We want to build a humanoid that walks on two legs and carries crates around dry, flat factory halls. It goes to automation dealers, who set it up for their customers and do the repairs, so everything has to come apart with ordinary hand tools. We plan on 200 a year. Dealers can pay about €70,000, which leaves us around €35,000 for parts and assembly, and any tooling has to pay for itself within three years. We have our own CNC shop and assembly hall, and the usual suppliers round us: sheet metal, foundries, moulders, printing bureaus, platers, painters, gear and bearing dealers, board assemblers.

It takes a 400 x 300 x 215 mm Euro crate, 8 kg in all, by the hand holes in its two short ends. Each hole is 100 mm wide and reaches from 128 to 160 mm above the crate's base. It should set the crate on racks up to 1 m high, and walk with it at 0.5 m/s. It has to pass an 800 mm doorway, stand no taller than 1.85 m and weigh no more than 65 kg without the crate. I want half an hour of work from a charge, and a battery that changes from outside without taking covers off.

People will be close by. It has to see all round itself, and it needs a stop button to IEC 60947-5-1 that cuts the power to the joints even if one part of its circuit sticks. Stay under 75 V DC everywhere. Switched off, it will hang from a workshop hoist on two standard M8 eye bolts (DIN 580). Keep the wiring inside the limbs, because loops get caught on racks.

The designer's answer:

**What the crate asks of the joints**

At the brief's limits, robot and crate weigh 73 kg, or 716 N, and in walking one leg carries it all. Each hand carries 4 kg, or 39 N. The links are 285 mm for the thigh, 345 for the shank, 280 for the upper arm and 230 for the forearm, and the robot stands 1,660 mm tall. Legs have six axes, arms seven and the neck two: 28 in all. A waist joint would add another large drive, and the robot can turn by stepping, so it has none.

**Hooks before fingers**

Squeezing the crate between two pads at a friction of 0.5 takes 78 N a side. At 0.35 m ahead of the upper arm that is 27 N m on the arm's twist axis for the whole walk, with no margin against slipping. Fingers would add motors and cost. A fixed aluminium hook, 88 mm long for the 100 mm hole, carries the weight with no squeeze. It stands on a flat paddle whose rubber pad steadies the crate's wall, and a 3 mm lip keeps the crate on.

**Five drive sizes for 28 axes**

The cost aim rules out a special drive for each joint. Sixteen joints use units that we build in three sizes, from bought motor kits, hollow planetary gear sets and crossed roller bearings. Twelve small joints use complete bought actuators.

| Unit | Motor x ratio x 0.9 | Rated, at or just under that |
|---|---|---|
| Large, 112 mm | 2.4 x 32.4 | 69 N m |
| Hip, 96 mm | 1.4 x 36.75 | 45 N m |
| Medium, 80 mm | 0.75 x 40 | 27 N m |

- **Hip roll:** 716 N x 87.5 mm = 63 N m, which at half the time heats like 44, against 69 rated and 180 peak. The hip bracket has a second bearing at the front of the pelvis, so the unit doesn't carry the leg overhung.
- **Hip pitch:** in walking the crate gives 78 N x 0.36 m = 28 N m, against 45 rated. Torso, arms and swinging leg come on top, and must still be added up.
- **Hip yaw:** turning takes little, but the whole leg tilts this bearing. It gets the Hip unit with its 40 x 65 roller bearing.
- **Knee:** with the shank leaning 22°, 716 N x 129 mm = 92 N m. Carried half the time, that heats like 65 N m, against 69. The gears' 0.9 is assumed, so this isn't shown: if a heat test fails, the knees must bend less or the motor grow.
- **Shoulder pitch:** at the rack, 39 N x 0.565 m = 22 N m, plus about 12 for the arm itself. That is over the 27 rated and well under the 66 peak.
- **Elbow:** about 16 N m in carrying, against 27.
- **Other arm axes:** the hand's pitch takes 39 N x 88 mm = 3.5 N m, against 5. Shoulder roll and forearm twist see about 2.4 N m, as the crate's wall hangs 60 mm inboard of the arm's axis.
- **Neck:** the head needs under 2 N m, against 5.

**A knee motor kept out of the knee**

The Large unit's bought parts alone weigh 1.8 kg. On the knee axis, 285 mm below the hip, they would have about 5 times the swinging inertia that they have at 122 mm. So the unit sits up the thigh, and a crank, link and lever of 42 mm radius take its motion down 1 to 1.

The price is dead centre. A parallelogram has 180° between its dead centres and the knee uses 150°, which leaves 15° at each end. The lever arm there is 42 sin 15° = 10.9 mm, and the peak of 192 N m pulls 17.7 kN. Crank, link and axle are therefore 42CrMo4, and the link's bushes are rated at 26 kN swinging. The link pulls between two supports at each end. A bush in the thigh plate takes three quarters of the crank's load, 13.2 kN against 24. The inner knee bearing takes 14.2 kN against 22. Shank and crank each have hard stops, so neither can be pushed through dead centre. Within 12° of either end the controller holds the link to 10 kN, which still gives 109 N m.

**Ankles driven from the shank**

One motor per ankle axis would leave each axis only its own torque. Two 14 N m actuators in the shank, working the foot through two rods, add up to 28 N m in pitch, or in roll with the foot level. That holds the load 39 mm off the ankle continuously, and the 84 N m peak holds it 117 mm off. The rods are turnbuckles, so the foot is set level without shims.

**What 200 a year allows**

Castings would need a pattern and machining for every handed leg piece, at 200 of each. Most loaded limb parts are milled from 7075. Torso frame, feet and paddles are 6061, and the torso's side plates and back web are cut by laser. Milling asks for pockets open to the cutter and bearing seats bored in as few set-ups as possible.

Shells are split by the three-year rule, which quotes must still confirm. Larger or repeated ones are moulded in PC-ABS, with 2.5 mm walls on body and limbs, draft, and two-part tools. Small or awkward ones are sintered in PA12. Symmetrical arm shells serve both sides, which doubles the use of each tool.

**Leads that twist, power that drops out**

Each limb has one chain of supply and data. It runs through 10 mm tubes on the axes of the built units except the knee's, tied at both ends so that the wires twist and don't flex. At the knee it passes the hollow axle.

The pack has 15 cells in series, 63 V full. A brake chopper starts at 65 V and the drives bear 72. The stop button has two contacts, each holding its own relay, and the relays are in series. The computers stay on.

A bought lidar hangs under the crown and looks out through open cheeks, and a depth camera looks forward from the brow.

**Assembly and repair**

Units are built and closed on the bench, except the leg covers, which wait for their leads. Then come pelvis, legs, and the torso frame with its front and side shells. Arms and head follow, and thigh covers, back shell, battery and hooks go on last. Once its covers are off, and its lead is unplugged at the knee and taken out of the plug's housing, a leg comes off at six hip screws, reached with the hip yawed 45°. The pack slides out to the rear after two M4 screws.

**Against the brief**

- **200 a year:** not shown. The processes suit it, but our milling and assembly hours must be worked out.
- **Cost, and tooling payback:** not costed. Suppliers' quotes must settle both before any tool is ordered.
- **Hand tools:** missed for pressed and bonded parts, such as the knee's bearings and the inside of our units. Covers, whole legs and arms come off with hand tools. May dealers swap whole legs and closed units instead, and send them to us for repair?
- **Crate and 8 kg:** to be tested, though the arms hold it within their peak torque. Holding the crate out at the rack is over the shoulder's rating, so the time there is to be tested and capped by the controller. The hook's 28 mm leave 2 mm above and below in the hand hole if it goes in straight, but its lip leaves under 1 mm at the angle at which it carries, so hooking in is to be tested too.
- **1 m rack:** met at the top, as the crate's base reaches almost 1.1 m with the knees bent. Low shelves need a squat, which is to be tested.
- **0.5 m/s:** to be tested. A 280 mm step asks just over 80°/s of the knee on average, and it has 390.
- **Doorway and height:** met standing, at 610 mm across the elbows and 1,660 mm. Walking has 95 mm a side for its sway, to be tested.
- **65 kg:** to be tested. The parts add up to 59.5 kg, and brakes, cameras and covers come on top, so the first one must be weighed with them.
- **Half an hour:** to be tested. 55.5 V x 6 Ah = 333 Wh allows 666 W on average.
- **Battery from outside:** met, by two M4 screws and an opening in the covers.
- **Sight all round:** missed, as the helmet's struts shade part of the view. More depth cameras must cover what they, the shoulders and a carried crate hide, and the whole view is then to be tested.
- **Stop:** met in its circuit, with timing to be tested and IEC 60947-5-1 still to be written into the button's order, but missed for the people close by: there are no brakes, so a stopped robot folds up. Until it has brakes and the relays' delay, and has passed the tests of kneeling below, people must keep clear, or it must be on the hoist. The hip roll, hip pitch and knee units need spring-applied brakes, and each relay its own fixed delay in which the robot kneels and sets the crate down. Its knee levers meet the floor first: whether they stand that, and whether it then stays put, is to be tested, and the brakes add weight. The model below has none of the changes asked for here, and those to stop, sight and wiring must come before release.
- **Under 75 V:** met by the pack's 63 V. Hard braking, beyond the chopper's 380 W, is to be tested.
- **M8 eyes:** met, by two tapped posts beside the neck. Each eye carries about half of 65 kg, against DIN 580's 140 kg for M8. They stand 132 mm apart and the head is 158 mm wide, so the hoist needs a spreader bar.
- **Dry halls:** met. There is no sealing grade.
- **Wiring inside:** missed in places. The head's cables loop behind the neck, and leads show behind and between the hips, between shoulder and body, in the shank and at the wrist. Sleeves at neck and wrists, and covers elsewhere, must close them in without costing the joints their range.

The knee's nearness to dead centre remains its weak spot. The plates beside the ankle actuators are the shank's. At 5 mm they would see an estimated 374 MPa at peak knee torque, against a yield of 503, which is a margin of only 1.34. A break would drop the robot, so the margin should be at least 1.5 and the plates are 6 mm thick. That gives about 374 x 5/6 = 312 MPa and a margin of 1.6, too close for an estimate. Each step's 92 N m also brings about 150 MPa, so strength and fatigue must be worked out and tested before release, and the plates thickened if need be.

design.py (build123d, millimetres) builds the pieces and their assembly, and ends with product, the parts list, where each made piece names the folder of its shop programs. Its other words: bodies: what moves as one, the first standing still; joins: how the copies of a body hold; joints: a tree, each at 0 in the pose drawn; stops: copies that meet at the end of a range; loops: pins that close a linkage; couples: gears, screws, belts and cables; order: each copy with the way it comes from, and how far; show: about six seconds of the product at work; yearly: how many are made in a year; spec: the ratings, loads, sizes and flows of such a product; drives: what moves each axis; tools: tool points with their payload; balances: it walks, flies, swims or balances; harnesses: wires and cables with their ends, holds and runs, cut to length; tolerances: datums, sizes and fits that matter, by piece. Part 1 of 5:

FILE: design.py
"""Crate-carrying biped humanoid: 28 axes, 1660 high, 59.5 kg.

Each link is drawn about its own joint, with X forward, Y to the left and Z up, as it lies in the left limb of the upright robot.
"""

import math
from bisect import bisect
from collections import defaultdict
from contextlib import contextmanager
from dataclasses import dataclass
from functools import cache
from itertools import accumulate

from build123d import *


# ---------------------------------------------------------------- skeleton
HIP_Y = 87.5  # hip roll axes from the middle; their height is the torso's z = 0
YAW_OUT = 20  # hip yaw axis outboard of the roll axis
LEG_Y = 95  # middle plane of shank and foot
HIP_DROP = 120  # roll axis to pitch axis
THIGH = 285
SHANK = 345
ANKLE_HEIGHT = 60
SHOULDER_X, SHOULDER_Y, SHOULDER_Z = 5, 250, 474
UPPER_ARM = 280
ELBOW_AHEAD = 20  # the elbow axis lies in front of both twist axes
FOREARM = 230
WRIST_STEP = 21  # between the two wrist axes
NECK_X, NECK_Z = 8, 658  # neck pitch axis

# Ranges of the left side from the upright pose, and the pose in which the robot carries the crate.
# They are the controller's, with stops at the knee alone; it also keeps one limb off another, and off the corners where two axes are at their ends together.
RANGE = {"hip roll": (-18, 38), "hip yaw": (-50, 45), "hip pitch": (-115, 90), "knee": (0, 150), "ankle pitch": (-45, 20), "ankle roll": (-15, 15),
         "shoulder pitch": (-180, 90), "shoulder roll": (-20, 120), "arm twist": (-90, 90), "elbow": (-150, 0), "forearm twist": (-90, 90),
         "wrist 1": (-75, 40), "wrist 2": (-40, 40), "neck yaw": (-80, 80), "neck pitch": (-25, 25)}
LEAN = 2
STRIDE = {"left": (-32, 52), "right": (-26, 62)}  # hip pitch, knee
SHOULDER_POSE, ELBOW_POSE = 1, -105

# ---------------------------------------------------------------- fits and threads
PITCH = {2.5: 0.45, 3: 0.5, 4: 0.7, 5: 0.8, 6: 1.0, 8: 1.25}
CLEAR = {2.5: 2.9, 3: 3.4, 4: 4.5, 5: 5.5, 6: 6.6, 8: 9}
COUNTERBORE = {3: 6.5, 4: 8, 5: 9.5, 6: 11}
PILOT_PLAY = 0.04  # off the spigot
GLUE_PLAY, END_PLAY = 0.05, 0.1
N7, K5, G7 = 0.02, 0.01, 0.02  # off the seats of bearings; on their journals; on a seat that slides over its bearing
CLAMP_GAP, FLOAT = 0.15, 0.2  # under a bearing cap, so that its screws clamp roller bearing and ring gear; end play of a rotor's rear bearing in its carrier
CLAMP_BAND = 0.02  # plus or minus, on the depths of cap and housing that set that gap
CABLE_BUSH, DECK_BUSH = (10, 12, 8), (8, 10, 5)  # bore, outside and length of the polymer sleeves in cable holes
LEAD_IN = 0.4
DOWEL, FRAME_DOWEL = 3, 6
DOWEL_DEEP, CRANK_DOWEL_OUT = 5, 3  # a dowel's length in a built unit's output, and out of an ankle crank
PINNED = {3: 2.98, 6: 5.97, 10: 9.97}  # reamed holes of pressed dowels
WALL = 2.5  # of the shells of torso and limbs
CORNER, TIGHT_CORNER = 1.5, 1  # radius where two walls of a moulding meet, and where they meet in a narrow angle
SEAM = 0.6
DRAFT, EDGE_DRAFT = 1, 0.6  # degrees


# ---------------------------------------------------------------- joint units
@dataclass(frozen=True)
class Faces:
    """What a link sees of a joint unit. The mounting face is z = 0 and the output points to +z."""
    name: str
    od: float
    nose: float  # pilot of the mounting face
    mount_circle: float
    mount_count: int
    plate: float  # thickness of the link that carries the unit
    out: float  # height of the output face
    flange: float
    pilot: float  # of the output
    out_circle: float
    out_count: int
    screw: float


@dataclass(frozen=True)
class Actuator(Faces):
    """A small unit that is bought whole."""
    length: float
    flats: float  # across the driver cap, where the two sockets are
    plug: str


@dataclass(frozen=True)
class Unit(Faces):
    """A unit that the maker builds."""
    cap: float  # flange of the bearing cap
    roller: tuple  # crossed roller bearing: bore, outside, width, roller circle
    seal_od: float
    gear_d: float
    gear_length: float
    teeth: tuple  # of the Wolfrom reducer's sun, and of the planets' large and small step
    module: float
    widths: tuple  # of the teeth of those two steps
    gear_hub: float  # the output ring gear's hub stands this far into the roller bearing
    stator: tuple  # outside, stack, length over the windings, bore, slots
    rotor_bore: float
    hub_screw: float
    drive_pin: float

    fixed_ring = property(lambda u: u.teeth[0] + 2 * u.teeth[1])
    output_ring = property(lambda u: sum(u.teeth))
    ratio = property(lambda u: round((1 + u.fixed_ring / u.teeth[0]) / (1 - u.fixed_ring * u.teeth[2] / (u.output_ring * u.teeth[1])), 2))
    roller_z = property(lambda u: -u.cap - 1.5)
    roller_top = property(lambda u: u.roller_z + u.roller[2])
    web_z = property(lambda u: u.roller_z - u.gear_length)
    orbit = property(lambda u: u.module * (u.teeth[0] + u.teeth[1]))
    cage_d = property(lambda u: u.orbit + 7)
    large_step = property(lambda u: (u.web_z + CAGE_ROOM, u.web_z + CAGE_ROOM + u.widths[0]))
    small_step = property(lambda u: (u.large_step[1] + STEP_GAP, u.large_step[1] + STEP_GAP + u.widths[1]))
    plate_z = property(lambda u: u.small_step[1] + CAGE_ROOM)
    hub_z = property(lambda u: u.roller_z + u.gear_hub)
    shaft_z = property(lambda u: u.web_z - 1 - ROTOR_BEARING[2])
    socket_z = property(lambda u: u.shaft_z - 2 * SUN_SHANK[2])
    stack_z = property(lambda u: u.web_z - 10)
    end_turns = property(lambda u: (u.stator[2] - u.stator[1]) / 2)
    rear_z = property(lambda u: u.stack_z - u.stator[1] - u.end_turns - 1)
    board_z = property(lambda u: u.rear_z - BOARD_LIFT)
    lead_z = property(lambda u: u.board_z - BOARD_T - SOCKET_HIGH)
    length = property(lambda u: CARRIER_T + COVER_HIGH - u.rear_z)
    hub_circle = property(lambda u: (u.roller[0] + TUBE_OD) / 2)
    cover_circle = property(lambda u: (u.od + u.stator[0]) // 2)


# Hip roll and knee; hip pitch and hip yaw, whose bearing the whole leg tilts
LARGE = Unit("Large", 112, 88, 101, 6, 8, 17.5, 74, 50, 62, 8, 5, cap=4, roller=(50, 80, 13, 64.3), seal_od=82, gear_d=90, gear_length=22, teeth=(33, 49, 38),
             module=0.6, widths=(7, 7), gear_hub=5, stator=(100, 15, 27, 75, 24), rotor_bore=62, hub_screw=5, drive_pin=8)
HIP = Unit("Hip", 96, 72, 86, 6, 8, 14.5, 62, 40, 52, 6, 5, cap=4, roller=(40, 65, 10, 52), seal_od=68, gear_d=76, gear_length=19, teeth=(32, 36, 30),
           module=0.6, widths=(5.5, 6.5), gear_hub=4.5, stator=(85, 13, 24, 63, 18), rotor_bore=51, hub_screw=5, drive_pin=6)
MEDIUM = Unit("Medium", 80, 62, 72, 6, 6, 13.5, 48, 30, 40, 6, 4, cap=3, roller=(30, 55, 10, 42.1), seal_od=56, gear_d=64, gear_length=16, teeth=(40, 32, 28),
              module=0.5, widths=(4.5, 5), gear_hub=4, stator=(70, 10, 20, 51, 18), rotor_bore=40, hub_screw=3, drive_pin=5)
UNITS = (LARGE, HIP, MEDIUM)
ANKLE = Actuator("Ankle", 57, 38, 50, 4, 6, 9.5, 34, 14, 26, 6, 3, length=50, flats=26, plug="Micro-Fit 2x3")
SMALL = Actuator("Small", 46, 30, 38, 4, 4, 8, 28, 12, 21, 4, 3, length=40, flats=18, plug="Micro-Fit 2x2")

PILOT_HIGH = 1.5
LIP, SEAL_WIDE = 1.5, 4
TUBE_OD, TUBE_ID, LINER_BORE = 12, 10, 9.4  # cable tube through each built unit, and the bore of its nylon liner
SHAFT_BORE, SUN_SHANK = 13, (17, 15, 5)  # the sun's shank in the rotor shaft: diameter, across its flats, length of the round and of the flatted part
PLANETS, CAGE_ROOM, CAGE_T, STEP_GAP = 4, 2, 1.5, 0.5  # room and thickness of each cheek of the planets' cage; relief between their steps
HUB_SCREW_LONG, DRIVE_PIN_LONG, TUBE_SEAT = 16, 10, 6
ROTOR_BEARING = (17, 26, 5)  # 6803
AIR_GAP = 0.6
GEAR_PIN, GEAR_PIN_HOLE = 4.5, 4.7  # the ring gear's rim alone centres it, so its pins have room
CARRIER_T, CARRIER_SPIGOT, COVER_HIGH, COVER_LID, COVER_SINK = 3, 3, 20, 2, 1.2
HOUSING_RIBS, RIB_HIGH, RIB_START = 6, 3, -20  # of the large drums, between the front band and the rear cap
# Each encoder chip lies at the rim of its own ring. The rotor's ring has the motor's 20 poles, whose field dies away before it reaches the output's chip
OUTPUT_MAGNET, OUTPUT_CHIP = (19, 2.5, 7.3), 10.5  # outside, thickness, face behind the housing; radius of the chip's place
ROTOR_MAGNET, ROTOR_CHIP = (34, 42, 2.8, 6.3), 21.25  # bore of the ring, then as above
ROTOR_TAIL = 4.5  # the rotor shaft's end behind the housing
BOARD_D, BOARD_T, BOARD_LIFT, BOARD_FLAT, BOARD_HOLE = 68, 1.6, 8.5, 24, 13
SOCKET_HIGH = 3.7  # middle of a drive board's sockets above it
LEAD_TIE, LEAD_DIP = (-3, 3), 50  # x and z over the board's underside at which the onward lead is tied, and its slope into the cable tube there
BRIDGE_Y, BRIDGE_STEP, FET_HIGH = 21, 12.6, 1  # the row of half bridges on the drive board
GAP_PAD = (38, 7, 1.5, 1.2)  # between the transistors and the cover's boss: long, wide, thick, and thick when squeezed
GROMMET, LEAD_HOLE, TWIN_LEADS = (18, 16, 6), 5, (-3.6, 3.6)  # slot in the wall of a leg unit's cover: wide, deep; the rubber's thickness; its hole, and the two at the knee
BOARD_CIRCLE, SPOKES = 60, (30, 150, 270)
PHASE_CIRCLE, PHASE_ANGLES, PHASE_HOLE = 59, (68, 90, 112), 2.15  # motor leads
THERMISTOR_ANGLES, THERMISTOR_HOLE = (-24, -31), 0.85  # leads of the winding's thermistor
OUT_SOCKET = 19.5  # mouth of the onward socket from the axis
SOCKET_DEEP = 5.5  # a bought actuator's sockets from its rear face

# ---------------------------------------------------------------- pelvis and hip
ROLL_FACE = -65  # output face of the hip roll unit
ROLL_MOUNT = ROLL_FACE - LARGE.out
YAW_MOUNT = -35
YAW_FACE = YAW_MOUNT - HIP.out
STRUT_X = (61, 73)  # front strut with the second hip bearing
STRUT_BEARING = (10, 26, 8)  # 6000
DECK_Z = (70, 80)
FRAME_Y, FRAME_T = 107, 6  # inner faces and thickness of the torso's side plates
DECK_SCREWS = [(ROLL_MOUNT + 7, y) for y in (-96, -32, 32, 96)] + [(sum(STRUT_X) / 2, y) for y in (-88, 0, 88)]
DECK_DOWELS = [(x, y) for x in (ROLL_MOUNT + 7, sum(STRUT_X) / 2) for y in (-74, 74)]  # they line up the two bearings of each roll axis

# ---------------------------------------------------------------- thigh, about the leg's middle plane
THIGH_PLATE_Y = (-43, -35)
THIGH_OUT_Y = 32
KNEE_UNIT = (4, -122)
KNEE_FACE = -10  # output face of the knee unit
KNEE_MOUNT = KNEE_FACE + LARGE.out
KNEE_LEVER, KNEE_LEVER_ANGLE = 42, 16.4  # from the thigh's line toward the front, with the leg straight: both ends of the range are equally far from dead centre
SHANK_STOP = (8, 47)  # front edge and tip of the lug that stops the shank, from the knee's axis
CRANK_HEAD, CRANK_STOP = (55, 22), (47, 52.9)  # radius and half angle of the crank's head; the radii between which it meets its stops
CRANK_BUSH, CRANK_NECK = (25, 28, 7), (11, 13, 22)  # bore, outside and length of the crank's bearing in the thigh plate; thickness, nose and tail of the rib under its journal
LINK_BUSH, LINK_EYE = (16, 18, 12), 13  # bore, outside and length; radius of the link's eyes
LINK_PIN_D, LINK_PIN_SEAT = LINK_BUSH[0] - 0.03, (14, 30)  # the pins' running diameter; diameter and depth of the pressed one in the shank
CRANK_JOURNAL_D = CRANK_BUSH[0] - 0.03
LEVER_FACE = -20  # of the crank and of the shank's head, beside the link
KNEE_LINK_Y = (LEVER_FACE - 1 - LINK_BUSH[2], LEVER_FACE - 1)
KNEE_HALF = 22  # outer face of the shank's head
KNEE_CHEEK, KNEE_ROOM = KNEE_HALF + 2, -208  # faces of the thigh frame beside it and above it
KNEE_BEARING, KNEE_BALL = (17, 30, 10), (25, 14)  # ISO 12240-1 series E, size 17: bore, outside and width; diameter and width of the ball
KNEE_SHOULDER = (27, 1)  # bore and thickness of the shoulder behind each bearing
KNEE_BEARING_Y = tuple(face + way * (KNEE_SHOULDER[1] + KNEE_BEARING[2] / 2) for face, way in ((THIGH_PLATE_Y[1], -1), (KNEE_CHEEK, 1)))  # the link pulls between the two
KNEE_CAP_D, KNEE_CAP_T, KNEE_CAP_CIRCLE = 42, 4.5, 36
AXLE_BORE, AXLE_SEAT, AXLE_COLLAR, AXLE_END = 11, 23, 25, 3.5  # the last stands out past each ball
AXLE_WINDOW = (9, 18)  # the ankle's lead leaves the axle here
CIRCLIP_GROOVE = (16.2, 1.1)  # for DIN 471 17 x 1
THIGH_PILLAR_R, THIGH_PILLARS = 54, range(105, 256, 30)  # pillars for screws and dowels, behind the crank's sweep
THIGH_LUG = (62, 51)  # radius and angle of the screw ahead of that sweep
THIGH_COVER_SCREWS = [(46, -190), (-4, -202), (35, -262)]
SPUR_TIP, SPUR_Y = (-67, 6), (48, 72)
CABLE_COVER_SCREWS = [(19, -60), (-26, -170)]
THIGH_CABLE = (-7, -188)  # where the lead crosses the thigh

# ---------------------------------------------------------------- shank and foot
ANKLE_UNITS = {"upper": (4, -92, -1), "lower": (4, -160, 1)}  # x, z and the side of the output
ANKLE_MOUNT = 23
SHANK_PLATE_TOP = -110  # the lower unit's plate runs out on the round of the upper unit's pocket
ANKLE_LEAD_WAY = (20, 10)  # between the two units: its ends from their axes, and its floor ahead of them
ANKLE_LEVER, ANKLE_DIP = 45, 10  # cranks and the foot's rod post, and how far they point below level
CRANK_T, ROD_Y = 6, 45
BALL_WIDE, ROD_END_LONG, ROD_THREAD, ROD_ENGAGED, ROD_D = 9, 30, 16, 9, 8
ROD_FLATS = (7, 12, 12)  # across, long, and from the upper shoulder
CROSS_HALF = (19, 11)
FORK_Y = (12, 19)
FOOT_TOP, SOLE_T = -28, 6
YOKE_SCREWS = [(x, y) for x in (-11, 11) for y in (-20, 20)]
POST_SCREWS = (-12, 12)

# ---------------------------------------------------------------- torso frame
SHELF_Z, SHELF_T, SHELF_HALF = (176, 256, 336), 6, 60
NECK_PLATE_Z, NECK_MOUNT = (546, 556), 552
SHOULDER_FACE = 184  # output face of the shoulder pitch unit
CUP_CIRCLE = 98
SHELF_PATTERN, FAN_PATTERN, FAN_Y = 95, 32, 83
SIDE_SCREWS = [(x, sum(DECK_Z) / 2) for x in (-52, -41, 41, 52)] + [(NECK_X + x, sum(NECK_PLATE_Z) / 2) for x in (-26, 26)]
SHELF_SCREWS = [(x, z + SHELF_T / 2) for x in (-45, 45) for z in SHELF_Z]
FLANK_SCREWS = [(-40, 385), (-40, 312)]
WAIST_SCREWS = [(-35, 130), (50, 130), (8, 272)]
CHEST_SCREWS = [(68, 130), (68, 376)]  # the upper one holds the flank too, so the chest comes off with the arms on
BOW_FRONT, BOW_SCREWS, BOW_T = 110, (-40, 40), 6
BACK_SCREWS = [(y, SHELF_Z[k] + SHELF_T / 2) for y in (-34, 34) for k in (1, 2)]
WEB_T, WEB_HALF, WEB_Z = 2, 115, (122, 505)  # the back web: thickness, half width, foot and top
WEB_SIDE_SCREWS, WEB_SHELF_SCREWS = range(129, 500, 46), (-57, 0, 57)  # z in the side plates' rear edges; y in each shelf's
EDGE_THREAD = 9  # depth of the M3 holes in those edges
BELLY_SCREWS = [(-40, 60), (40, 60)]
COLLAR_SCREWS = [(NECK_X, -44), (NECK_X, 44)]
LIFT_POINTS, LIFT_POST = [(NECK_X, -66), (NECK_X, 66)], (20, 34)  # each post ends at the collar's skin and seats a DIN 580 M8 eye of the hoist
RAIL_Y, RAIL_SCREWS = 76.3, (-50, 40)
BATTERY = (-104, 40, 70, 93)  # rear face, front face, half width, height
BATTERY_SCREWS = (-55, 55)
DOCK_SCREWS, DOCK_LEAD, DOCK_PILOT = [(49, -42), (49, 42)], (49, 8, 112), (49, 28, 112)
COMPUTER, PORT_Z = (54, 57, 48), 16  # half depth, half width, height; height of the sockets
PLUG_ROOM = {"Micro-Fit 2x2": (7.2, 7.2, 6.2), "Micro-Fit 2x3": (10.2, 7.2, 6.2), "JST XH 2": (7.7, 6, 6), "JST PH 10": (22.2, 4.9, 4.7),
             "RJ45": (11.9, 6.9, 13.2), "USB-A": (12.5, 5.1, 12.2)}
PORTS = {"power": ("Micro-Fit 2x2", 1, -38), "bus": ("JST PH 10", 1, -10), "lan": ("RJ45", 1, 14), "usb": ("USB-A", 1, 37), "rear lan": ("RJ45", -1, -14), "rear usb": ("USB-A", -1, 14)}
TIE_MOUNT = (12.5, 3.2)
POWER_BOARD, STANDOFF = (112, 120), 10
POWER_SOCKETS = {"J1": (38, 36), "J2": (-44, 37), "J3": (-44, -31), "J4": (-44, 20), "J5": (-44, -14), "J6": (-44, 3), "J7": (48, 8), "J8": (44, -22), "J9": (44, -36),
                 "J10": (-38, 51), "J11": (37.5, 51), "J12": (30, -51), "J13": (-38, -51), "J14": (20, 51)}  # pin 1 of each
MAIN_FUSE = (30, 18)  # pin 1 of its MAXI holder
BLADE_FUSES = {f"F{k}": (-36, POWER_SOCKETS[f"J{k}"][1], 0) for k in range(2, 7)}  # pin 1 and turn of each ATO holder
STOP_HOLE = 16.2  # for a 16 mm switch to IEC 60947-5-1
STOP_AT, STOP_TILT = (-85, 553), 48  # stop button on the upper back: x, z, and its lean from upright
BUTTONS, BUTTON_D, BUTTON_SEAT = {"Power": (86, 226), "Start": (86, 194)}, 12, 120.5  # 12 mm panel buttons in the left waist: x and z; barrel; y of their seats

# ---------------------------------------------------------------- arm
ARM_PLATE = 6
ARM_ROLL_FACE = 42  # output face of the shoulder roll unit
TWIST_MOUNT = -125.5
TWIST_FACE = TWIST_MOUNT - MEDIUM.out
ELBOW_FACE = 35
ELBOW_SPINE, FOREARM_SPINE = 34, (25, 46)  # faces of the thick parts of the elbow and forearm brackets
FOREARM_MOUNT = -86
FOREARM_FACE = FOREARM_MOUNT - SMALL.out
WRIST_UNIT_Z, WRIST_FACE = -138, 21.5
WRIST_LEVER, WRIST_LEVER_ANGLE = 17, 17.5
WRIST_HALF, WRIST_BASE_HALF, WRIST_ARM_X = 25.5, 18, (33, 38)
HAND_FACE = -24  # output face of the second wrist unit
PADDLE_LONG, PADDLE_HALF, PADDLE_ROUND, PADDLE_FACE, PAD_T = 180, 23, 5, -56, 3
PADDLE_TIP = (15, 0, PADDLE_ROUND - PADDLE_LONG)  # centre of the upper corner
PADDLE_HEEL = -40  # stepped back, so that it passes the forearm with the wrist fully bent
HOOK_SCREW, HOOK_DOWEL, HOOK_SEAT = (0, -88), (0, -66), PADDLE_FACE + 7
HOOK_LONG, HOOK_HALF, HOOK_SLANT, HOOK_T = 88, 8.9, 8, 22  # the hook's upper face lies level in the crate's hand hole
HOOK_LIP, UNHOOK = 3, 12  # the lip stands behind the crate's wall, which leaves it only by rising at this angle
SHELL_FLAT = 41.5  # the arm shells bear on flats this far from the arm's axis
SHELL_SCREW_X, SHELL_HEAD, SINK = 9, 45.4, 6.8
FORK_SPLIT, UPPER_ARM_SPLIT, CUFF_SPLIT = 2.8, 1.3, 2
FOREARM_SHELL_SCREWS = (-125, -180)
NECK_EAR = 24  # mounting face of the neck pitch unit
HEAD_HUB = NECK_EAR + SMALL.out

# ---------------------------------------------------------------- skins; rows are z, x0, x1, y0, y1 and fullness
TORSO_ROWS = [(104, -98, 122, -128, 128, 3.4), (150, -106, 129, -134, 134, 3.4), (250, -111, 133, -137, 137, 3.3), (340, -116, 137, -147, 147, 3.1),
              (420, -120, 136, -166, 166, 3), (474, -120, 129, -177, 177, 2.9), (520, -111, 116, -173, 173, 2.8), (552, -92, 98, -153, 153, 2.7),
              (574, -66, 73, -116, 116, 2.5), (587, -43, 53, -72, 72, 2.3), (594, -27, 43, -38, 38, 2.1)]
CHEST_SPLIT, CHEST_GATE = 4, (137.2, 0, 326)
CHEST_RECESS = (420, 72, 15, 0.7)  # under the grilles: z, wide, high, deep
FLANK_LINE = [(112, 90, 0), (116, 280, 300), (102, 420, 300), (80, 554, 78), (CHEST_SPLIT, 559, 0), (-92, 553, 78), (-101, 440, 200), (-95, 330, 300),
              (-101, 178, 0), (-140, 178, 0), (-140, 90, 0)]
# Where that line meets the skin at a flat angle, the edges on both sides of the seam end in a land of about 1, along these lines of y and z
BACK_LAND = [(69, 172), (77.5, 182), (85, 210, 100), (106, 320, 200), (111, 360, 200), (118, 400, 200), (121, 440, 100), (129.5, 474, 60), (128.5, 502)]
CHEST_LAND = [(79, 96), (96.5, 134, 50), (100.5, 164, 100), (101.5, 250)]
BACK_LAP, CHEST_LAP = [(137.5, 529, 40), (141.5, 548, 10), (138, 562)], [(102.5, 272, 100), (105.5, 289, 20), (105.5, 315)]  # further up, only the flank's edge has one
WAIST_LINE = [(150, 90, 0), (150, 200, 0), (100, 235, 60), (40, 300, 70), (-50, 292, 60), (-96, 205, 40), (-150, 170, 0), (-150, 90, 0)]
HIP_ARCH = [(-72, 90), (58, 90), (42, 116, 14), (-56, 116, 14)]
NECK_FLARE_ROWS = [(574, -49, 70, -56, 56, 2.2), (590, -44, 55, -45, 45, 2.1), (601, -35, 46, -37, 37, 2), (612, -28, 41, -32, 32, 2)]
COLLAR_LINE = [(84, -52, 34), (84, 52, 34), (1.5, 84, 40), (-50, 56, 26), (-50, -56, 26), (1.5, -84, 40)]
BACK_PANEL_ROWS = [(184, -108, -60, -56, 56, 4), (215, -117, -60, -60, 60, 4), (340, -123, -60, -66, 66, 4), (460, -128, -60, -84, 84, 4), (505, -123, -60, -84, 84, 4), (530, -100, -60, -70, 70, 4)]
BELLY_ROWS = [(46, 30, 100, -52, 52, 3), (70, 20, 112, -70, 70, 3), (103.4, 10, 122, -86, 86, 3)]
GRILLE_Z, GRILLE_Y, GRILLE_ROWS, GRILLE_STEP = 500, (-50, 0, 50), (5, 7, 7, 5), (5.4, 10)  # holes in each row; steps along and between the rows
BIB_LINE = [(-112, 700, 0), (-104, 440, 50), (-58, 388, 40), (58, 388, 40), (104, 440, 50), (112, 700, 0)]  # crease round the breast plate
CREASE, CREASE_DEEP, BIB_TOP = 3, 0.6, 520
CHEEK_CAP, ELBOW_DISH, DRUM_LID, KNEE_HUB = 74, 52, 102, 26  # across the round faces marked off on shoulder, elbow, knee drum and knee
JAW_GROOVE, SADDLE_HOLE = ((24, 8, 2), (46, 16, 1.5)), (12, (10, -70))  # ends of the groove in each jaw strut; diameter and place of the hole through a yaw bracket's cheeks

CHEEK_R, CHEEK_X = 46, (35.6, 62)  # the white fork round the black shoulder drum
FORK_ROWS = [(-134, -47, 53, -46.5, 46.5, 2.2), (-100, -49, 55, -46.5, 46.5, 2.3), (-60, -56, 61, -46.5, 46.5, 2.7), (-30, -59, 61.2, -45, 45, 3.6), (-4, -59, 61.2, -43, 43, 4.5)]
UPPER_ARM_ROWS = [(-275, -46, 48, -46, 46, 2.3), (-200, -47, 49, -46.5, 46.5, 2.2), (-135.5, -47, 51, -46.5, 46.5, 2.2)]
ELBOW_ROWS = [(-305, -14, 42, -38, 38, 2.3), (-285, -36, 46, -43, 43, 2.3), (-255, -44, 47, -45, 45, 2.3), (-150, -45, 48, -45, 45, 2.2)]
ELBOW_SLANT = ((80, -132), (-60, -272))  # where the white upper arm ends
ELBOW_SCOOP = ((57, -158), (-5, -265))  # room for the folded forearm
ELBOW_R, ELBOW_Y = 44.5, (-52, 31, 55)  # drum: inner face, parting, outer face
CUFF_ROWS = [(-94, -66, 26, -46, 46.5, 2.3), (-60, -65, 27, -45, 51, 2.7), (-30, -58, 28, -44, 54, 3.4), (-4, -42, 28, -43, 54.2, 4)]
FOREARM_ROWS = [(-260, -44.5, 44.5, -30, 30, 3.6), (-222, -45, 45, -31, 31, 3.5), (-190, -45, 45, -35, 35, 3), (-150, -45, 45, -41, 41, 2.6), (-95.5, -46, 46, -46, 46, 2.3)]
WRIST_GAP = (27.5, -192)  # half width and floor of the forearm's fork
THIGH_COVER_ROWS = [(-313, -27, 49, -12, 52, 4), (-280, -26.5, 50, -16, 55, 4), (-215, -18, 58, -44, 72, 4.6), (-180, -31, 62, -66, 90, 4.8), (-150, -49, 63, -68, 92, 5.2),
                    (-118, -53, 62, -68, 92, 5.2)]

# The head is drawn about the neck pitch axis.
HEAD_ROWS = [(-24, -40, 48, -39, 39, 2.6), (2, -68, 92, -50, 50, 2.4), (24, -88, 102, -58, 58, 2.3), (62, -110, 97, -72, 72, 2.3), (98, -126, 87, -79, 79, 2.3),
             (135, -113, 69, -75, 75, 2.3), (165, -88, 45, -58, 58, 2.2), (184, -60, 16, -34, 34, 2.1), (191, -38, -10, -13, 13, 2), (192, -28, -20, -4, 4, 2)]
HEAD_WALL, BROW_Z = 3.2, 128
HUB_RECESS, HUB_CAP = 28, (36, 57)  # the cap over each end of the pitch axis: across, and its face from the middle
TRIM_TOP = [(92, 8, 0), (66, 92, 120), (28, 152, 70), (-40, 164, 120), (-140, 126, 0)]
TRIM_FOOT = [(78, 8, 0), (50, 78, 120), (10, 126, 50), (-60, 119, 200), (-140, 100, 0)]
JAW_LINE = [(130, 22, 0), (86, 12, 6), (62, 17, 8), (22, -8, 10), (0, -30, 20), (-46, -8, 60), (-103, 44, 120), (-140, 104, 0)]
CHEEK_WINDOW = [(66, 27, 3), (44, 78, 100), (12, 112, 30), (-84, 106, 12), (-90, 76, 30), (-52, 30, 40), (-24, 18, 10), (26, 18, 20)]
FACE_WINDOW = [(-22, 24, 20), (22, 24, 20), (50, 84, 70), (44, 142, 26), (-44, 142, 26), (-50, 84, 70)]
NAPE_WINDOW = [(-HEAD_HUB, -40, 0), (HEAD_HUB, -40, 0), (HEAD_HUB, 93, 16), (0, 97, 0), (-HEAD_HUB, 93, 16)]
HEAD_DECK, DECK_LUGS = (114, 117), [(x, y) for x in (-56, -16) for y in (-61, 61)]
LIDAR_X, LIDAR_PATTERN = -38, 52
CAMERA_X, CAMERA_Z, CAMERA_SCREWS = 39, 111, (-22.5, 22.5)  # middle and underside: so near the face that the helmet leaves every lens its 87 by 58 degrees
DECK_FRONT, BRACKET_SCREWS, BRACKET_FOOT = CAMERA_X - 13, [(CAMERA_X - 20, y) for y in (-16, 16)], CAMERA_Z - 3
CAMERA_LENSES = (-32, -17, 8, 32)
LIDAR_LEAD, CAMERA_LEAD = (LIDAR_X - 28, -14), (CAMERA_X - 12.5, 36)
CROWN_SPACER = 32
CROWN_SCREWS = [(x, y) for x in (-64, -28) for y in (-42, 42)]

CRATE = (300, 400, 215)
CRATE_RIB, CRATE_RIM, CRATE_TILT = 8.7, 32, 4  # the pads are squeezed 0.3
HAND_HOLE = (100, 128, 160)  # length, lower and upper edge; behind the paddles


# ================================================================ drawing helpers
# Sketches lie in one of three views and are extruded along that view's axis: "z" (x, y), "y" (x, z) or "x" (y, z).
CUT, KEEP = Mode.SUBTRACT, Mode.INTERSECT
FAR = 400


def view(axis, level):
    return {"z": Plane.XY.offset(level), "y": Plane.XZ.offset(-level), "x": Plane.YZ.offset(level)}[axis]


def pad(sketch, axis, start, end, mode=Mode.ADD, draft=0):
    """Extrudes a sketch from start to end along the axis; with draft it narrows on the way."""
    way = Vector(*(float(axis == a) for a in "xyz")) * math.copysign(1, end - start)
    faces = [face if face.normal_at().dot(way) > 0 else -face for face in (view(axis, start) * sketch).faces()]
    extrude(faces, abs(end - start), dir=way, taper=draft, mode=mode)


def cones(d, centres, axis, start, end, mode=Mode.ADD, draft=DRAFT):
    """Moulded bosses and their holes: d across at start, and wider toward end."""
    long = abs(end - start)
    feet, heads = ([view(axis, level).from_local_coords(centre) for centre in centres] for level in (start, end))
    add([Solid.make_cone(d / 2, d / 2 + long * math.tan(math.radians(draft)), long, Plane(a, z_dir=b - a)) for a, b in zip(feet, heads)], mode=mode)


def discs(d, *centres):
    with BuildSketch(mode=Mode.PRIVATE) as sketch:
        with Locations(*(centres or [(0, 0)])):
            Circle(d / 2)
    return sketch.sketch


def holes(d, centres, axis, start, end):
    pad(discs(d, *centres), axis, start, end, CUT)


def polar(radius, angle, centre=(0, 0)):
    return centre[0] + radius * math.cos(math.radians(angle)), centre[1] + radius * math.sin(math.radians(angle))


def circle_of(d, count, first=0, centre=(0, 0)):
    return [polar(d / 2, first + 360 * k / count, centre) for k in range(count)]


def square_of(side, centre=(0, 0)):
    return circle_of(side * math.sqrt(2), 4, 45, centre)


def closed(corners):
    """A sketch through corners in turn; each is one point, or the three points of an arc."""
    edges = []
    for here, after in zip(corners, corners[1:] + corners[:1]):
        if len(here) == 3:
            edges.append(Edge.make_three_point_arc(*here))
        if (after[0] - here[-1]).length > 1e-6:
            edges.append(Edge.make_line(here[-1], after[0]))
    face = Face(Wire(edges))
    return Sketch([face if face.normal_at().Z > 0 else -face])


def outline(*points):
    """A polygon through (u, v) or (u, v, corner radius)."""
    corners = []
    for k, p in enumerate(points):
        here = Vector(*p[:2])
        if len(p) < 3 or not p[2]:
            corners.append([here])
            continue
        a, b = ((Vector(*q[:2]) - here).normalized() for q in (points[k - 1], points[(k + 1) % len(points)]))
        half = math.acos(a.dot(b)) / 2
        corners.append([here + a * (p[2] / math.tan(half)), here + (a + b).normalized() * (p[2] / math.sin(half) - p[2]), here + b * (p[2] / math.tan(half))])
    return closed(corners)


def rect(u0, u1, v0, v1, radius=0):
    return outline((u0, v0, radius), (u1, v0, radius), (u1, v1, radius), (u0, v1, radius))


def belt(*circles):
    """The outline of a belt laid anticlockwise round circles (u, v, radius); a negative radius presses in from outside."""
    normals = []
    for a, b in zip(circles, circles[1:] + circles[:1]):
        normals.append(math.degrees(math.atan2(b[1] - a[1], b[0] - a[0]) - math.acos((a[2] - b[2]) / math.dist(a[:2], b[:2]))))
    corners = []
    for k, (u, v, r) in enumerate(circles):
        start = normals[k - 1]
        sweep = (normals[k] - start) % 360 if r > 0 else -((start - normals[k]) % 360)
        corners.append([Vector(*polar(r, start + sweep * t, (u, v))) for t in (0, 0.5, 1)])
    return closed(corners)


def chamfered(profile):
    """The corners of a turned profile of (diameter, z) or (diameter, z, chamfer), as (radius, z)."""
    plain, points = [Vector(p[0] / 2, p[1]) for p in profile], []
    for k, p in enumerate(profile):
        ends = (plain[k - 1], plain[(k + 1) % len(plain)])
        points += [plain[k] + (q - plain[k]).normalized() * p[2] for q in ends] if len(p) > 2 else [plain[k]]
    return [(p.X, p.Y) for p in points]


def turned(profile, mode=Mode.ADD):
    revolve(Plane.XZ * outline(*chamfered(profile)), Axis.Z, mode=mode)


def ring(bore, od, z0, z1, mode=Mode.ADD):
    turned([(bore, z0), (od, z0), (od, z1), (bore, z1)], mode)


def drum(radius, axis, start, end, edge, centre=(0, 0)):
    """A cylinder with rounded edges."""
    with BuildPart(mode=Mode.PRIVATE) as part:
        pad(discs(2 * radius, centre), axis, start, end)
        fillet(part.edges().filter_by(GeomType.CIRCLE), edge)
    return part.part


def dome(radius, axis, start, end, edge, centre=(0, 0)):
    """A moulded drum, drafted from start and rounded at its end."""
    with BuildPart(mode=Mode.PRIVATE) as part:
        cones(2 * radius, [centre], axis, start, end, draft=-DRAFT)
        fillet(part.edges().filter_by(GeomType.CIRCLE).sort_by(SortBy.RADIUS)[0], edge)
    return part.part


def mount_points(u, centre=(0, 0), clock=0):
    return circle_of(u.mount_circle, u.mount_count, clock + 180 / u.mount_count, centre)


def out_points(u, centre=(0, 0), clock=0):
    return circle_of(u.out_circle, u.out_count, clock + 180 / u.out_count, centre)


def mount_seat(u, axis, face, way, centre=(0, 0), clock=0):
    """Pilot bore and screw holes of the plate that carries a unit, whose output points this way along the axis."""
    holes(u.nose, [centre], axis, face, face + way * u.plate)
    holes(CLEAR[u.screw], mount_points(u, centre, clock), axis, face, face + way * u.plate)


def output_seat(u, axis, face, thick, centre=(0, 0), clock=0):
    """Pilot bore, screw holes and dowel hole of the link on a unit's output."""
    holes(u.pilot, [centre], axis, face, face + thick)
    holes(CLEAR[u.screw], out_points(u, centre, clock), axis, face, face + thick)
    if u in UNITS:
        holes(DOWEL + 0.02, [polar(u.out_circle / 2, clock, centre)], axis, face, face + thick)


def right_hand(left):
    with BuildPart() as part:
        add(left)
        mirror(about=Plane.XZ, mode=Mode.REPLACE)
    return part.part


# ---------------------------------------------------------------- lofted bodies
def section(z, x0, x1, y0, y1, n):
    """A superellipse at height z. n: 2 an ellipse, 3 full, 6 nearly square."""
    x, y, edges = (x0 + x1) / 2, (y0 + y1) / 2, []
    for high in (y1 - y, y0 - y):
        turns = [k * math.pi / 400 for k in range(401)]
        rise = [abs(math.sin(t)) ** (2 / n) if 0 < k < 400 else 0 for k, t in enumerate(turns)]
        fine = [(x + (x1 - x) * math.copysign(abs(math.cos(t)) ** (2 / n), math.cos(t)), y + high * r) for t, r in zip(turns, rise)]
        run = [0, *accumulate(math.dist(a, b) for a, b in zip(fine, fine[1:]))]
        spots = [(bisect(run, s := run[-1] * k / 12) - 1, s) for k in range(1, 12)]
        inner = [[a + (b - a) * (s - run[i]) / (run[i + 1] - run[i]) for a, b in zip(fine[i], fine[i + 1])] for i, s in spots]
        ways = [Vector(0, math.copysign(run[-1] / 12, way * high), 0) for way in (1, -1)]
        edges.append(Edge.make_spline([Vector(*p, z) for p in (fine[0], *inner, fine[-1])], ways, parameters=list(range(13)), scale=False))
    return Wire(edges)


def even(rows):
    """Rows at even steps, on curves that pass through the given ones and never overshoot them."""
    steps = [math.hypot(b[0] - a[0], max(abs(v - u) for u, v in zip(a[1:5], b[1:5]))) for a, b in zip(rows, rows[1:])]
    rates = [[(v - u) / h for u, v in zip(a, b)] for a, b, h in zip(rows, rows[1:], steps)]
    slopes = [rates[0], *([2 * p * q / (p + q) if p * q > 0 else 0 for p, q in zip(a, b)] for a, b in zip(rates, rates[1:])), rates[-1]]
    out, count = [], min(max(round(sum(steps) / 16), 8), 30)
    for i in range(count):
        s, k = i * sum(steps) / (count - 1), 0
        while k < len(steps) - 1 and s > steps[k]:
            s, k = s - steps[k], k + 1
        t, h = s / steps[k], steps[k]
        out.append([(1 + 2 * t) * (1 - t) ** 2 * a + t * (1 - t) ** 2 * h * p + t * t * (3 - 2 * t) * b + t * t * (t - 1) * h * q
                    for a, b, p, q in zip(rows[k], rows[k + 1], slopes[k], slopes[k + 1])])
    return out


def body(rows, wall=0.0, past=(1, 1)):
    """A smooth solid through the rows; with wall, the room inside it, which runs past the lower and the upper end."""
    if wall:
        near = [(rows[max(k - 1, 0)], rows[min(k + 1, len(rows) - 1)]) for k in range(len(rows))]
        rows = [[r[0], *(r[i] + wall * math.hypot(1, (b[i] - a[i]) / (b[0] - a[0])) * (1 if i % 2 else -1) for i in range(1, 5)), r[5]] for r, (a, b) in zip(rows, near)]
        rows[0][0] -= past[0]
        rows[-1][0] += past[1]
    return Solid.make_loft([section(*r) for r in even(rows)])


def grown(points, by):
    """An anticlockwise outline of (u, v, radius), moved outward."""
    moved = []
    for k, (u, v, r) in enumerate(points):
        a = (Vector(u, v) - Vector(*points[k - 1][:2])).normalized()
        b = (Vector(*points[(k + 1) % len(points)][:2]) - Vector(u, v)).normalized()
        shift = Vector(a.Y + b.Y, -a.X - b.X) * (by / (1 + a.dot(b)))
        moved.append((u + shift.X, v + shift.Y, r and r + math.copysign(by, a.cross(b).Z * by)))
    return outline(*moved)


# ================================================================ shells: moulded where the tool pays within three years, else sintered; all are painted
@cache
def torso_skin():
    with BuildPart(mode=Mode.PRIVATE) as skin:
        add(body(TORSO_ROWS))
        add(body(TORSO_ROWS, WALL, past=(1, 0.2)), mode=CUT)
    return skin.part


@cache
def torso_core():
    """Reaches half way into the torso's wall; bosses end on it."""
    return body(TORSO_ROWS, WALL / 2, past=(0, 0))


def sunk_bosses(points, axis, seat, far, core):
    """Hollow screw bosses that stand on a seat and reach up into a shell's wall."""
    with BuildPart(mode=Mode.PRIVATE) as bosses:
        cones(10.5, points, axis, seat, far)
        add(core, mode=KEEP)
    add(bosses.part)
    cones(7, points, axis, seat + math.copysign(3, far - seat), far, CUT)
    holes(CLEAR[3], points, axis, seat, far)


def blind_posts(points, axis, seat, far, core, deep):
    """Posts on a shell's inside for thread-forming screws"""
    with BuildPart(mode=Mode.PRIVATE) as posts:
        cones(5.6, points, axis, seat, far, draft=EDGE_DRAFT)
        add(core, mode=KEEP)
    add(posts.part)
    holes(2.3, points, axis, seat, seat + deep)


def seam_ring(d, axis, face, way, centre=(0, 0)):
    """A V-groove round a cap or lid, in a flat face that looks this way along the axis."""
    plane = Plane(view(axis, face).from_local_coords(centre), z_dir=Vector(*(way * float(axis == a) for a in "xyz")))
    with BuildPart(mode=Mode.PRIVATE) as groove:
        turned([(d - 0.5, -CREASE_DEEP), (d + 0.5, -CREASE_DEEP), (d + 2, CREASE_DEEP), (d - 2, CREASE_DEEP)])
    add(plane * groove.part, mode=CUT)


def leave_flanks_and_collar(land):
    pad(grown(FLANK_LINE, SEAM), "y", -FAR, FAR, CUT)
    pad(grown(COLLAR_LINE, SEAM), "z", 530, 620, CUT)
    beyond = [*land, polar(20, 55, land[-1]), (FAR, land[0][1])]
    for side in (1, -1):
        pad(outline(*((side * y, *rest) for y, *rest in beyond)), "x", -FAR, FAR, CUT)


def blunt_laps():
    """The lands of a flank or waist panel, which reach 1 under the edges of chest and back."""
    for land, way in ((CHEST_LAND + CHEST_LAP, 1), (BACK_LAND + BACK_LAP, -1)):
        pad(Pos(-1, 0) * outline(*land, (0, land[-1][1]), (0, land[0][1])), "x", 0, way * FAR, CUT)


def stop_place():
    return Pos(STOP_AT[0], 0, STOP_AT[1]) * Rot(0, -STOP_TILT, 0)


def make_chest_shell():
    along, between = GRILLE_STEP
    with BuildSketch(mode=Mode.PRIVATE) as grille:  # triangles, point up and point down in turn
        for y in GRILLE_Y:
            for row, count in enumerate(GRILLE_ROWS):
                for k in range(-(count // 2), count // 2 + 1):
                    up = (-1) ** (k + row)
                    add(outline(*((*p, 0.8) for p in circle_of(6, 3, 90 * up, (y + k * along, GRILLE_Z + (row - 1.5) * between - 0.5 * up)))))
    with BuildPart() as shell:
        add(torso_skin())
        pad(rect(CHEST_SPLIT + SEAM / 2, FAR, 0, 700), "y", -FAR, FAR, KEEP)
        leave_flanks_and_collar(CHEST_LAND)
        pad(grille.sketch, "x", 80, 150, CUT)
        with BuildPart(mode=CUT):
            pad(grown(BIB_LINE, CREASE) & rect(-FAR, FAR, 0, BIB_TOP), "x", 140, 70, draft=EDGE_DRAFT)
            pad(outline(*BIB_LINE), "x", 69, 141, CUT, EDGE_DRAFT)
            add(body(TORSO_ROWS, CREASE_DEEP), mode=CUT)
        with BuildPart(mode=CUT):
            level, wide, high, sunk = CHEST_RECESS
            pad(rect(-wide / 2, wide / 2, level - high / 2, level + high / 2, 2), "x", 140, 130, draft=3)
            add(body(TORSO_ROWS, sunk), mode=CUT)
        pad(discs(6, CHEST_GATE[1:]), "x", CHEST_GATE[0], CHEST_GATE[0] - 1.2)  # the sprue is cut off this pip
        for (_, z), deep in zip(CHEST_SCREWS, (12, 22)):
            blind_posts([(y, z) for y in BOW_SCREWS], "x", BOW_FRONT, 150, torso_core(), deep)
    return shell.part


def back_moulding():
    with BuildPart() as shell:
        add(body(TORSO_ROWS))
        add(body(BACK_PANEL_ROWS))  # raised spine panel
        pad(rect(0, FAR, 0, 700), "x", -FAR, CHEST_SPLIT, KEEP)
        fillet(shell.edges().filter_by_position(Axis.Y, 1, FAR).sort_by(Axis.X)[0], CORNER)
        mirror(about=Plane.XZ)
        add(body(TORSO_ROWS, WALL, past=(1, 0.2)), mode=CUT)
        add(body(BACK_PANEL_ROWS, WALL, past=(-3, -3)), mode=CUT)
        pad(rect(-FAR, CHEST_SPLIT - SEAM / 2, 0, 700), "y", -FAR, FAR, KEEP)
        leave_flanks_and_collar(BACK_LAND)
        sunk_bosses(BACK_SCREWS, "x", -SHELF_HALF, -150, body(BACK_PANEL_ROWS, WALL / 2) + torso_core())
        with BuildSketch(mode=Mode.PRIVATE) as vents:
            with Locations((0, 400)):
                with GridLocations(1, 9, 1, 6):
                    SlotOverall(56, 3.5)
            with Locations((-92, 385), (92, 385)):
                with GridLocations(1, 9, 1, 4):
                    SlotOverall(20, 3)
        pad(vents.sketch, "x", -80, -150, CUT)
        with BuildPart():  # dished seat of the stop button
            add(stop_place() * Solid.make_cone(12.2, 27.2, 15, Plane.XY.offset(-3)))
            add(torso_core(), mode=KEEP)
        add(stop_place() * Solid.make_cone(11, 26, 15), mode=CUT)
    return shell.part


def make_back_shell():
    with BuildPart() as shell:
        add(back_moulding())
        with Locations(stop_place()):
            Cylinder(STOP_HOLE / 2, 10, mode=CUT)
    return shell.part

@cache
def make_left_flank():
    shoulder = Plane(origin=(SHOULDER_X, 0, SHOULDER_Z), z_dir=(0, 1, 0))
    with BuildPart(mode=Mode.PRIVATE) as dome:
        revolve(Plane.XZ * outline((0, 142), (72, 142), (62, 168, 30), (48, SHOULDER_FACE - SEAM, 8), (0, SHOULDER_FACE - SEAM)), Axis.Z)
    with BuildPart(mode=Mode.PRIVATE) as room:
        roof, bore = SHOULDER_FACE - 2.8, (MEDIUM.nose + 1) / 2
        revolve(Plane.XZ * outline((0, 132), (69, 132), (59, 167, 10), (46, roof, 4), (bore, roof), (bore, 200), (0, 200)), Axis.Z)
    with BuildPart() as flank:
        add(body(TORSO_ROWS))
        add(shoulder * dome.part)
        fillet(flank.edges(Select.NEW), CORNER)
        add(body(TORSO_ROWS, WALL, past=(1, 0.2)), mode=CUT)
        add(shoulder * room.part, mode=CUT)
        pad(grown(FLANK_LINE, SEAM), "y", 30, 200, KEEP, EDGE_DRAFT)
        pad(grown(WAIST_LINE, 2 * SEAM), "y", 150, 30, CUT, EDGE_DRAFT)
        blunt_laps()
        sunk_bosses(FLANK_SCREWS + CHEST_SCREWS[1:], "y", FRAME_Y + FRAME_T, 200, torso_core())
    return flank.part


def make_right_flank():
    return right_hand(make_left_flank())


@cache
def waist_panel():
    with BuildPart() as panel:
        add(torso_skin())
        for line in (grown(FLANK_LINE, SEAM), grown(WAIST_LINE, SEAM), rect(-FAR, FAR, TORSO_ROWS[0][0], FAR)):
            pad(line, "y", 30, 200, KEEP, EDGE_DRAFT)
        pad(rect(-FAR, 0, 0, BATTERY[2] + 2), "z", 0, FAR, CUT)  # battery mouth
        pad(outline(*HIP_ARCH), "y", 150, 30, CUT, EDGE_DRAFT)
        blunt_laps()
        sunk_bosses(WAIST_SCREWS, "y", FRAME_Y + FRAME_T, 200, torso_core())
    return panel.part


def make_left_waist_panel():
    with BuildPart() as panel:
        add(waist_panel())
        with BuildPart():
            cones(BUTTON_D + 8, BUTTONS.values(), "y", BUTTON_SEAT - WALL, 200)
            add(torso_core(), mode=KEEP)
        cones(BUTTON_D + 4, BUTTONS.values(), "y", BUTTON_SEAT, 200, CUT)
        holes(BUTTON_D + 0.2, BUTTONS.values(), "y", BUTTON_SEAT - WALL, 200)
    return panel.part


def make_right_waist_panel():
    return right_hand(waist_panel())


def make_collar():
    with BuildPart() as collar:
        add(torso_skin())
        pad(outline(*COLLAR_LINE), "z", 530, 620, KEEP)
        with BuildPart():  # it flares up round the neck
            add(body(NECK_FLARE_ROWS))
            add(torso_core(), mode=CUT)
        sunk_bosses(COLLAR_SCREWS, "z", NECK_PLATE_Z[1], 620, torso_core())
        holes(58, [(NECK_X, 0)], "z", 560, 620)
        holes(LIFT_POST[0] + 1, LIFT_POINTS, "z", 560, 620)
        pad(rect(-42, 0, -10, 10, 5), "z", 560, 620, CUT)  # way of the head's cables
    return collar.part


def make_belly_cover():
    with BuildPart() as cover:
        add(body(BELLY_ROWS))
        with BuildPart(mode=CUT):
            add(body(BELLY_ROWS, WALL, past=(-WALL, 1)))
            holes(11, BELLY_SCREWS, "x", 0, 150)
        pad(rect(STRUT_X[1], 150, -FAR, FAR), "z", 0, 120, KEEP)
        for x, z in ((86, 80), (90, 93)):  # vents in both sides
            pad(belt((x - 5, z, 3), (x + 5, z, 3)), "y", -FAR, FAR, CUT)
        holes(7, BELLY_SCREWS, "x", STRUT_X[1] + 3, 150)
        holes(CLEAR[3], BELLY_SCREWS, "x", STRUT_X[1], 150)
    return cover.part


# ---------------------------------------------------------------- arm shells
def with_side_screws(shell, points):
    """Countersunk holes in both sides of an arm shell."""
    with BuildPart() as part:
        add(shell)
        for side in (1, -1):
            holes(CLEAR[3], points, "y", side * (SHELL_FLAT - 1), side * 60)
            cones(SINK - 4, points, "y", side * (SHELL_HEAD - 2), side * (SHELL_HEAD + 3), CUT, 45)
    return part.part


def leave_flats(z0, z1, middle):
    """Keeps a pad on each side of a shell's room; the pads lie on the bracket's flats."""
    for side in (1, -1):
        for way in (1, -1):
            pad(rect(side * (SHELL_FLAT - 0.15), side * 60, z0, z1), "x", middle + way * 31, middle, CUT, EDGE_DRAFT)


def half_of(shell, side, axis="x", at=0, ends=(-FAR, FAR)):
    """ends: the heights between which the half is kept, with draft."""
    with BuildPart(mode=Mode.PRIVATE) as half:
        add(shell)
        pad(rect(-FAR, FAR, ends[0] + 0.1, ends[1] - 0.1), axis, at + side * SEAM / 2, side * 100, KEEP, EDGE_DRAFT)
    return half.part


FORK_SCREWS = [(x, TWIST_MOUNT - MEDIUM.plate / 2) for x in (SHELL_SCREW_X, -SHELL_SCREW_X)]
UPPER_ARM_SCREWS = [(x, TWIST_FACE - ARM_PLATE / 2) for x in (SHELL_SCREW_X, -SHELL_SCREW_X)]


@cache
def shoulder_fork():
    inner, outer = CHEEK_X
    with BuildPart(mode=Mode.PRIVATE) as fork:
        add(body(FORK_ROWS))
        add([dome(CHEEK_R + 0.5, "x", side * 25, side * outer, 7) for side in (1, -1)])
        with BuildPart(mode=CUT):
            add(body(FORK_ROWS, WALL))
            add([dome(CHEEK_R + 0.5 - WALL, "x", side * 24, side * (outer - WALL), 4.5) for side in (1, -1)])
            leave_flats(-140, TWIST_MOUNT + 4, FORK_SPLIT)
        pad(outline((-inner, 80), (-inner, -CHEEK_R - 11, 11), (FORK_SPLIT, -CHEEK_R - 12), (inner, -CHEEK_R - 11, 11), (inner, 80)), "y", -FAR, FAR, CUT)
        holes(2 * CHEEK_R + 3, [(0, 0)], "x", -inner, inner)
        for side in (1, -1):
            seam_ring(CHEEK_CAP, "x", side * outer, side)
    return fork.part


def shoulder_moulding(side):
    return half_of(shoulder_fork(), side, "x", FORK_SPLIT, (FORK_ROWS[0][0], FAR))


def make_shoulder_front_shell():
    return with_side_screws(shoulder_moulding(1), FORK_SCREWS[:1])


def make_shoulder_rear_shell():
    return with_side_screws(shoulder_moulding(-1), FORK_SCREWS[1:])


DRUM_SCREW = (ARM_ROLL_FACE - MEDIUM.out + MEDIUM.plate / 2, -8)


def make_shoulder_drum():
    """The black cover between the fork's cheeks; it slides over the roll unit from outside."""
    half, (x, y) = CHEEK_X[0] - 2 * SEAM, DRUM_SCREW
    with BuildPart() as cover:
        add(drum(CHEEK_R, "x", -half, half, 2))
        add([drum(2, "x", 4 - half, half - 4, 1, polar(CHEEK_R - 1.3, angle)) for angle in range(-75, 76, 30)])  # lengthwise ridges
        pad(belt((0, 0, 41.5), (-80, 0, 41.5)), "x", -half, half, CUT)
        pad(discs(2 * (CHEEK_R - WALL)), "x", 3 - half, half - 9, CUT)
        pad(rect(-FAR, -14, -FAR, FAR), "x", -half, half, CUT)
        for side in (1, -1):
            pad(rect(x - 1.7, 50, y - 1.7, y + 1.7, 1.6), "z", side * 40, side * 50, CUT)
            pad(rect(x - 3.3, 50, y - 3.3, y + 3.3, 3.2), "z", side * 44, side * 50, CUT)
    return cover.part


def below(line, drop=0):
    (x0, z0), (x1, z1) = line
    return outline((x0, z0 - drop), (x1, z1 - drop), (x1, -FAR), (x0, -FAR))


@cache
def upper_arm_tube():
    with BuildPart(mode=Mode.PRIVATE) as tube:
        add(body(UPPER_ARM_ROWS))
        with BuildPart(mode=CUT):
            add(body(UPPER_ARM_ROWS, WALL))
            leave_flats(TWIST_FACE - 10, -130, UPPER_ARM_SPLIT)
        pad(below(ELBOW_SLANT), "y", -FAR, FAR, CUT)
    return tube.part


def upper_arm_moulding(side):
    return half_of(upper_arm_tube(), side, "x", UPPER_ARM_SPLIT, (-FAR, UPPER_ARM_ROWS[-1][0]))


def make_upper_arm_front_shell():
    return with_side_screws(upper_arm_moulding(1), UPPER_ARM_SCREWS[:1])


def make_upper_arm_rear_shell():
    return with_side_screws(upper_arm_moulding(-1), UPPER_ARM_SCREWS[1:])


ELBOW = (ELBOW_AHEAD, -UPPER_ARM)
ELBOW_COVER_SCREWS = {"inner": [(-21, -246), (7, -219)], "outer": [(-8, -234)]}


@cache
def elbow_cover():
    def behind_scoop(wall):
        (x0, z0), (x1, z1) = ELBOW_SCOOP
        with BuildPart(mode=Mode.PRIVATE) as wedge:
            for side in (1, -1):
                pad(outline((x1 - wall, -FAR), (x1 - wall, z1), (x0 - wall, z0), (x0 - wall, 0), (-99, 0), (-99, -FAR)), "y", 0, side * 60, draft=DRAFT)
        return wedge.part

    inner, parting, _ = ELBOW_Y
    with BuildPart(mode=Mode.PRIVATE) as cover:
        add(body(ELBOW_ROWS))
        add(behind_scoop(0), mode=KEEP)
        add([dome(ELBOW_R + 0.5, "y", 0, end, 6, ELBOW) for end in (inner, 60)])
        fillet(cover.edges(Select.NEW), TIGHT_CORNER)
        with BuildPart(mode=CUT) as room:
            add(body(ELBOW_ROWS, WALL, past=(-WALL, 1)))
            add(behind_scoop(3), mode=KEEP)
            fillet(room.edges(Select.NEW), CORNER)
            add([dome(ELBOW_R + 0.5 - WALL, "y", 0, end, 3.5, ELBOW) for end in (inner + WALL, 58)])
        pad(below(ELBOW_SLANT, 1), "y", -FAR, FAR, KEEP)
        pad(belt((*ELBOW, ELBOW_R + 2), (ELBOW_AHEAD - 60, -UPPER_ARM - 70, ELBOW_R + 2)), "y", parting - 0.5, FAR, CUT)  # the cuff swings here
    return cover.part


@cache
def make_left_inner_elbow_cover():
    with BuildPart() as cover:
        add(half_of(elbow_cover(), -1, "y"))
        sunk_bosses(ELBOW_COVER_SCREWS["inner"], "y", ELBOW_FACE - MEDIUM.out, -60, body(ELBOW_ROWS, WALL / 2))
    return cover.part


@cache
def make_left_outer_elbow_cover():
    with BuildPart() as cover:
        add(half_of(elbow_cover(), 1, "y"))
        sunk_bosses(ELBOW_COVER_SCREWS["outer"], "y", ELBOW_SPINE, 60, body(ELBOW_ROWS, WALL / 2))
    return cover.part


def make_right_inner_elbow_cover():
    return right_hand(make_left_inner_elbow_cover())


def make_right_outer_elbow_cover():
    return right_hand(make_left_outer_elbow_cover())


CUFF_SCREWS = [(x - ELBOW_AHEAD, FOREARM_MOUNT - 3.5) for x in (SHELL_SCREW_X, -SHELL_SCREW_X)]


@cache
def elbow_cuff():
    """The white disc over the elbow and the start of the forearm."""
    _, parting, outer = ELBOW_Y
    with BuildPart(mode=Mode.PRIVATE) as cuff:
        add(body(CUFF_ROWS))
        add(dome(ELBOW_R + 0.5, "y", 10, outer, 7))
        with BuildPart(mode=CUT):
            add(body(CUFF_ROWS, WALL, past=(1, -WALL)))
            add(dome(ELBOW_R + 0.5 - WALL, "y", 9, outer - WALL, 4.5))
            leave_flats(-100, FOREARM_MOUNT + 1.5, -ELBOW_AHEAD)
        pad(belt((0, 0, ELBOW_R + 2), (-90, 30, ELBOW_R + 2)), "y", -FAR, parting + 0.5, CUT)
        cones(ELBOW_DISH - 4, [(0, 0)], "y", outer - 1, outer + 1, CUT, 63)
    return cuff.part


def make_left_outer_cuff():
    return with_side_screws(half_of(elbow_cuff(), 1, "y", CUFF_SPLIT), CUFF_SCREWS)


def make_left_inner_cuff():
    return with_side_screws(half_of(elbow_cuff(), -1, "y", CUFF_SPLIT), CUFF_SCREWS)


def make_right_outer_cuff():
    return right_hand(make_left_outer_cuff())


def make_right_inner_cuff():
    return right_hand(make_left_inner_cuff())


def make_forearm_shell():
    """One of two like halves; each ends in a cheek of the wrist fork."""
    def tip(radius):
        return belt((0, -FOREARM, radius), (0, -60, radius + 30))

    seats, (gap, floor) = [(0, z) for z in FOREARM_SHELL_SCREWS], WRIST_GAP
    with BuildPart() as shell:
        add(body(FOREARM_ROWS))
        pad(tip(29.5), "x", -1, 60, KEEP, DRAFT)
        with BuildPart(mode=CUT) as room:
            add(body(FOREARM_ROWS, WALL))
            pad(tip(29.5 - WALL), "x", -2, 60, KEEP, DRAFT)
            fillet(room.edges(Select.NEW).filter_by_position(Axis.X, 0, FAR), CORNER)
            cones(10, seats, "x", WRIST_ARM_X[1], 60, CUT)
        top, lean = FOREARM_ROWS[-1][0] - 0.1, math.tan(math.radians(DRAFT))  # the cut ends lean toward the core
        pad(outline((60, top), (SEAM / 2, top - 60 * lean), (SEAM / 2, floor + gap * lean), (gap, floor, 6), (gap, -FAR), (60, -FAR)), "y", -FAR, FAR, KEEP)
        holes(CLEAR[3], seats, "x", WRIST_ARM_X[1], 60)
        cones(6.5, seats, "x", WRIST_ARM_X[1] + 3.5, 60, CUT)
    return shell.part


# ---------------------------------------------------------------- leg covers
THIGH_COVER_TOP = KNEE_MOUNT + LARGE.length + 1 + WALL
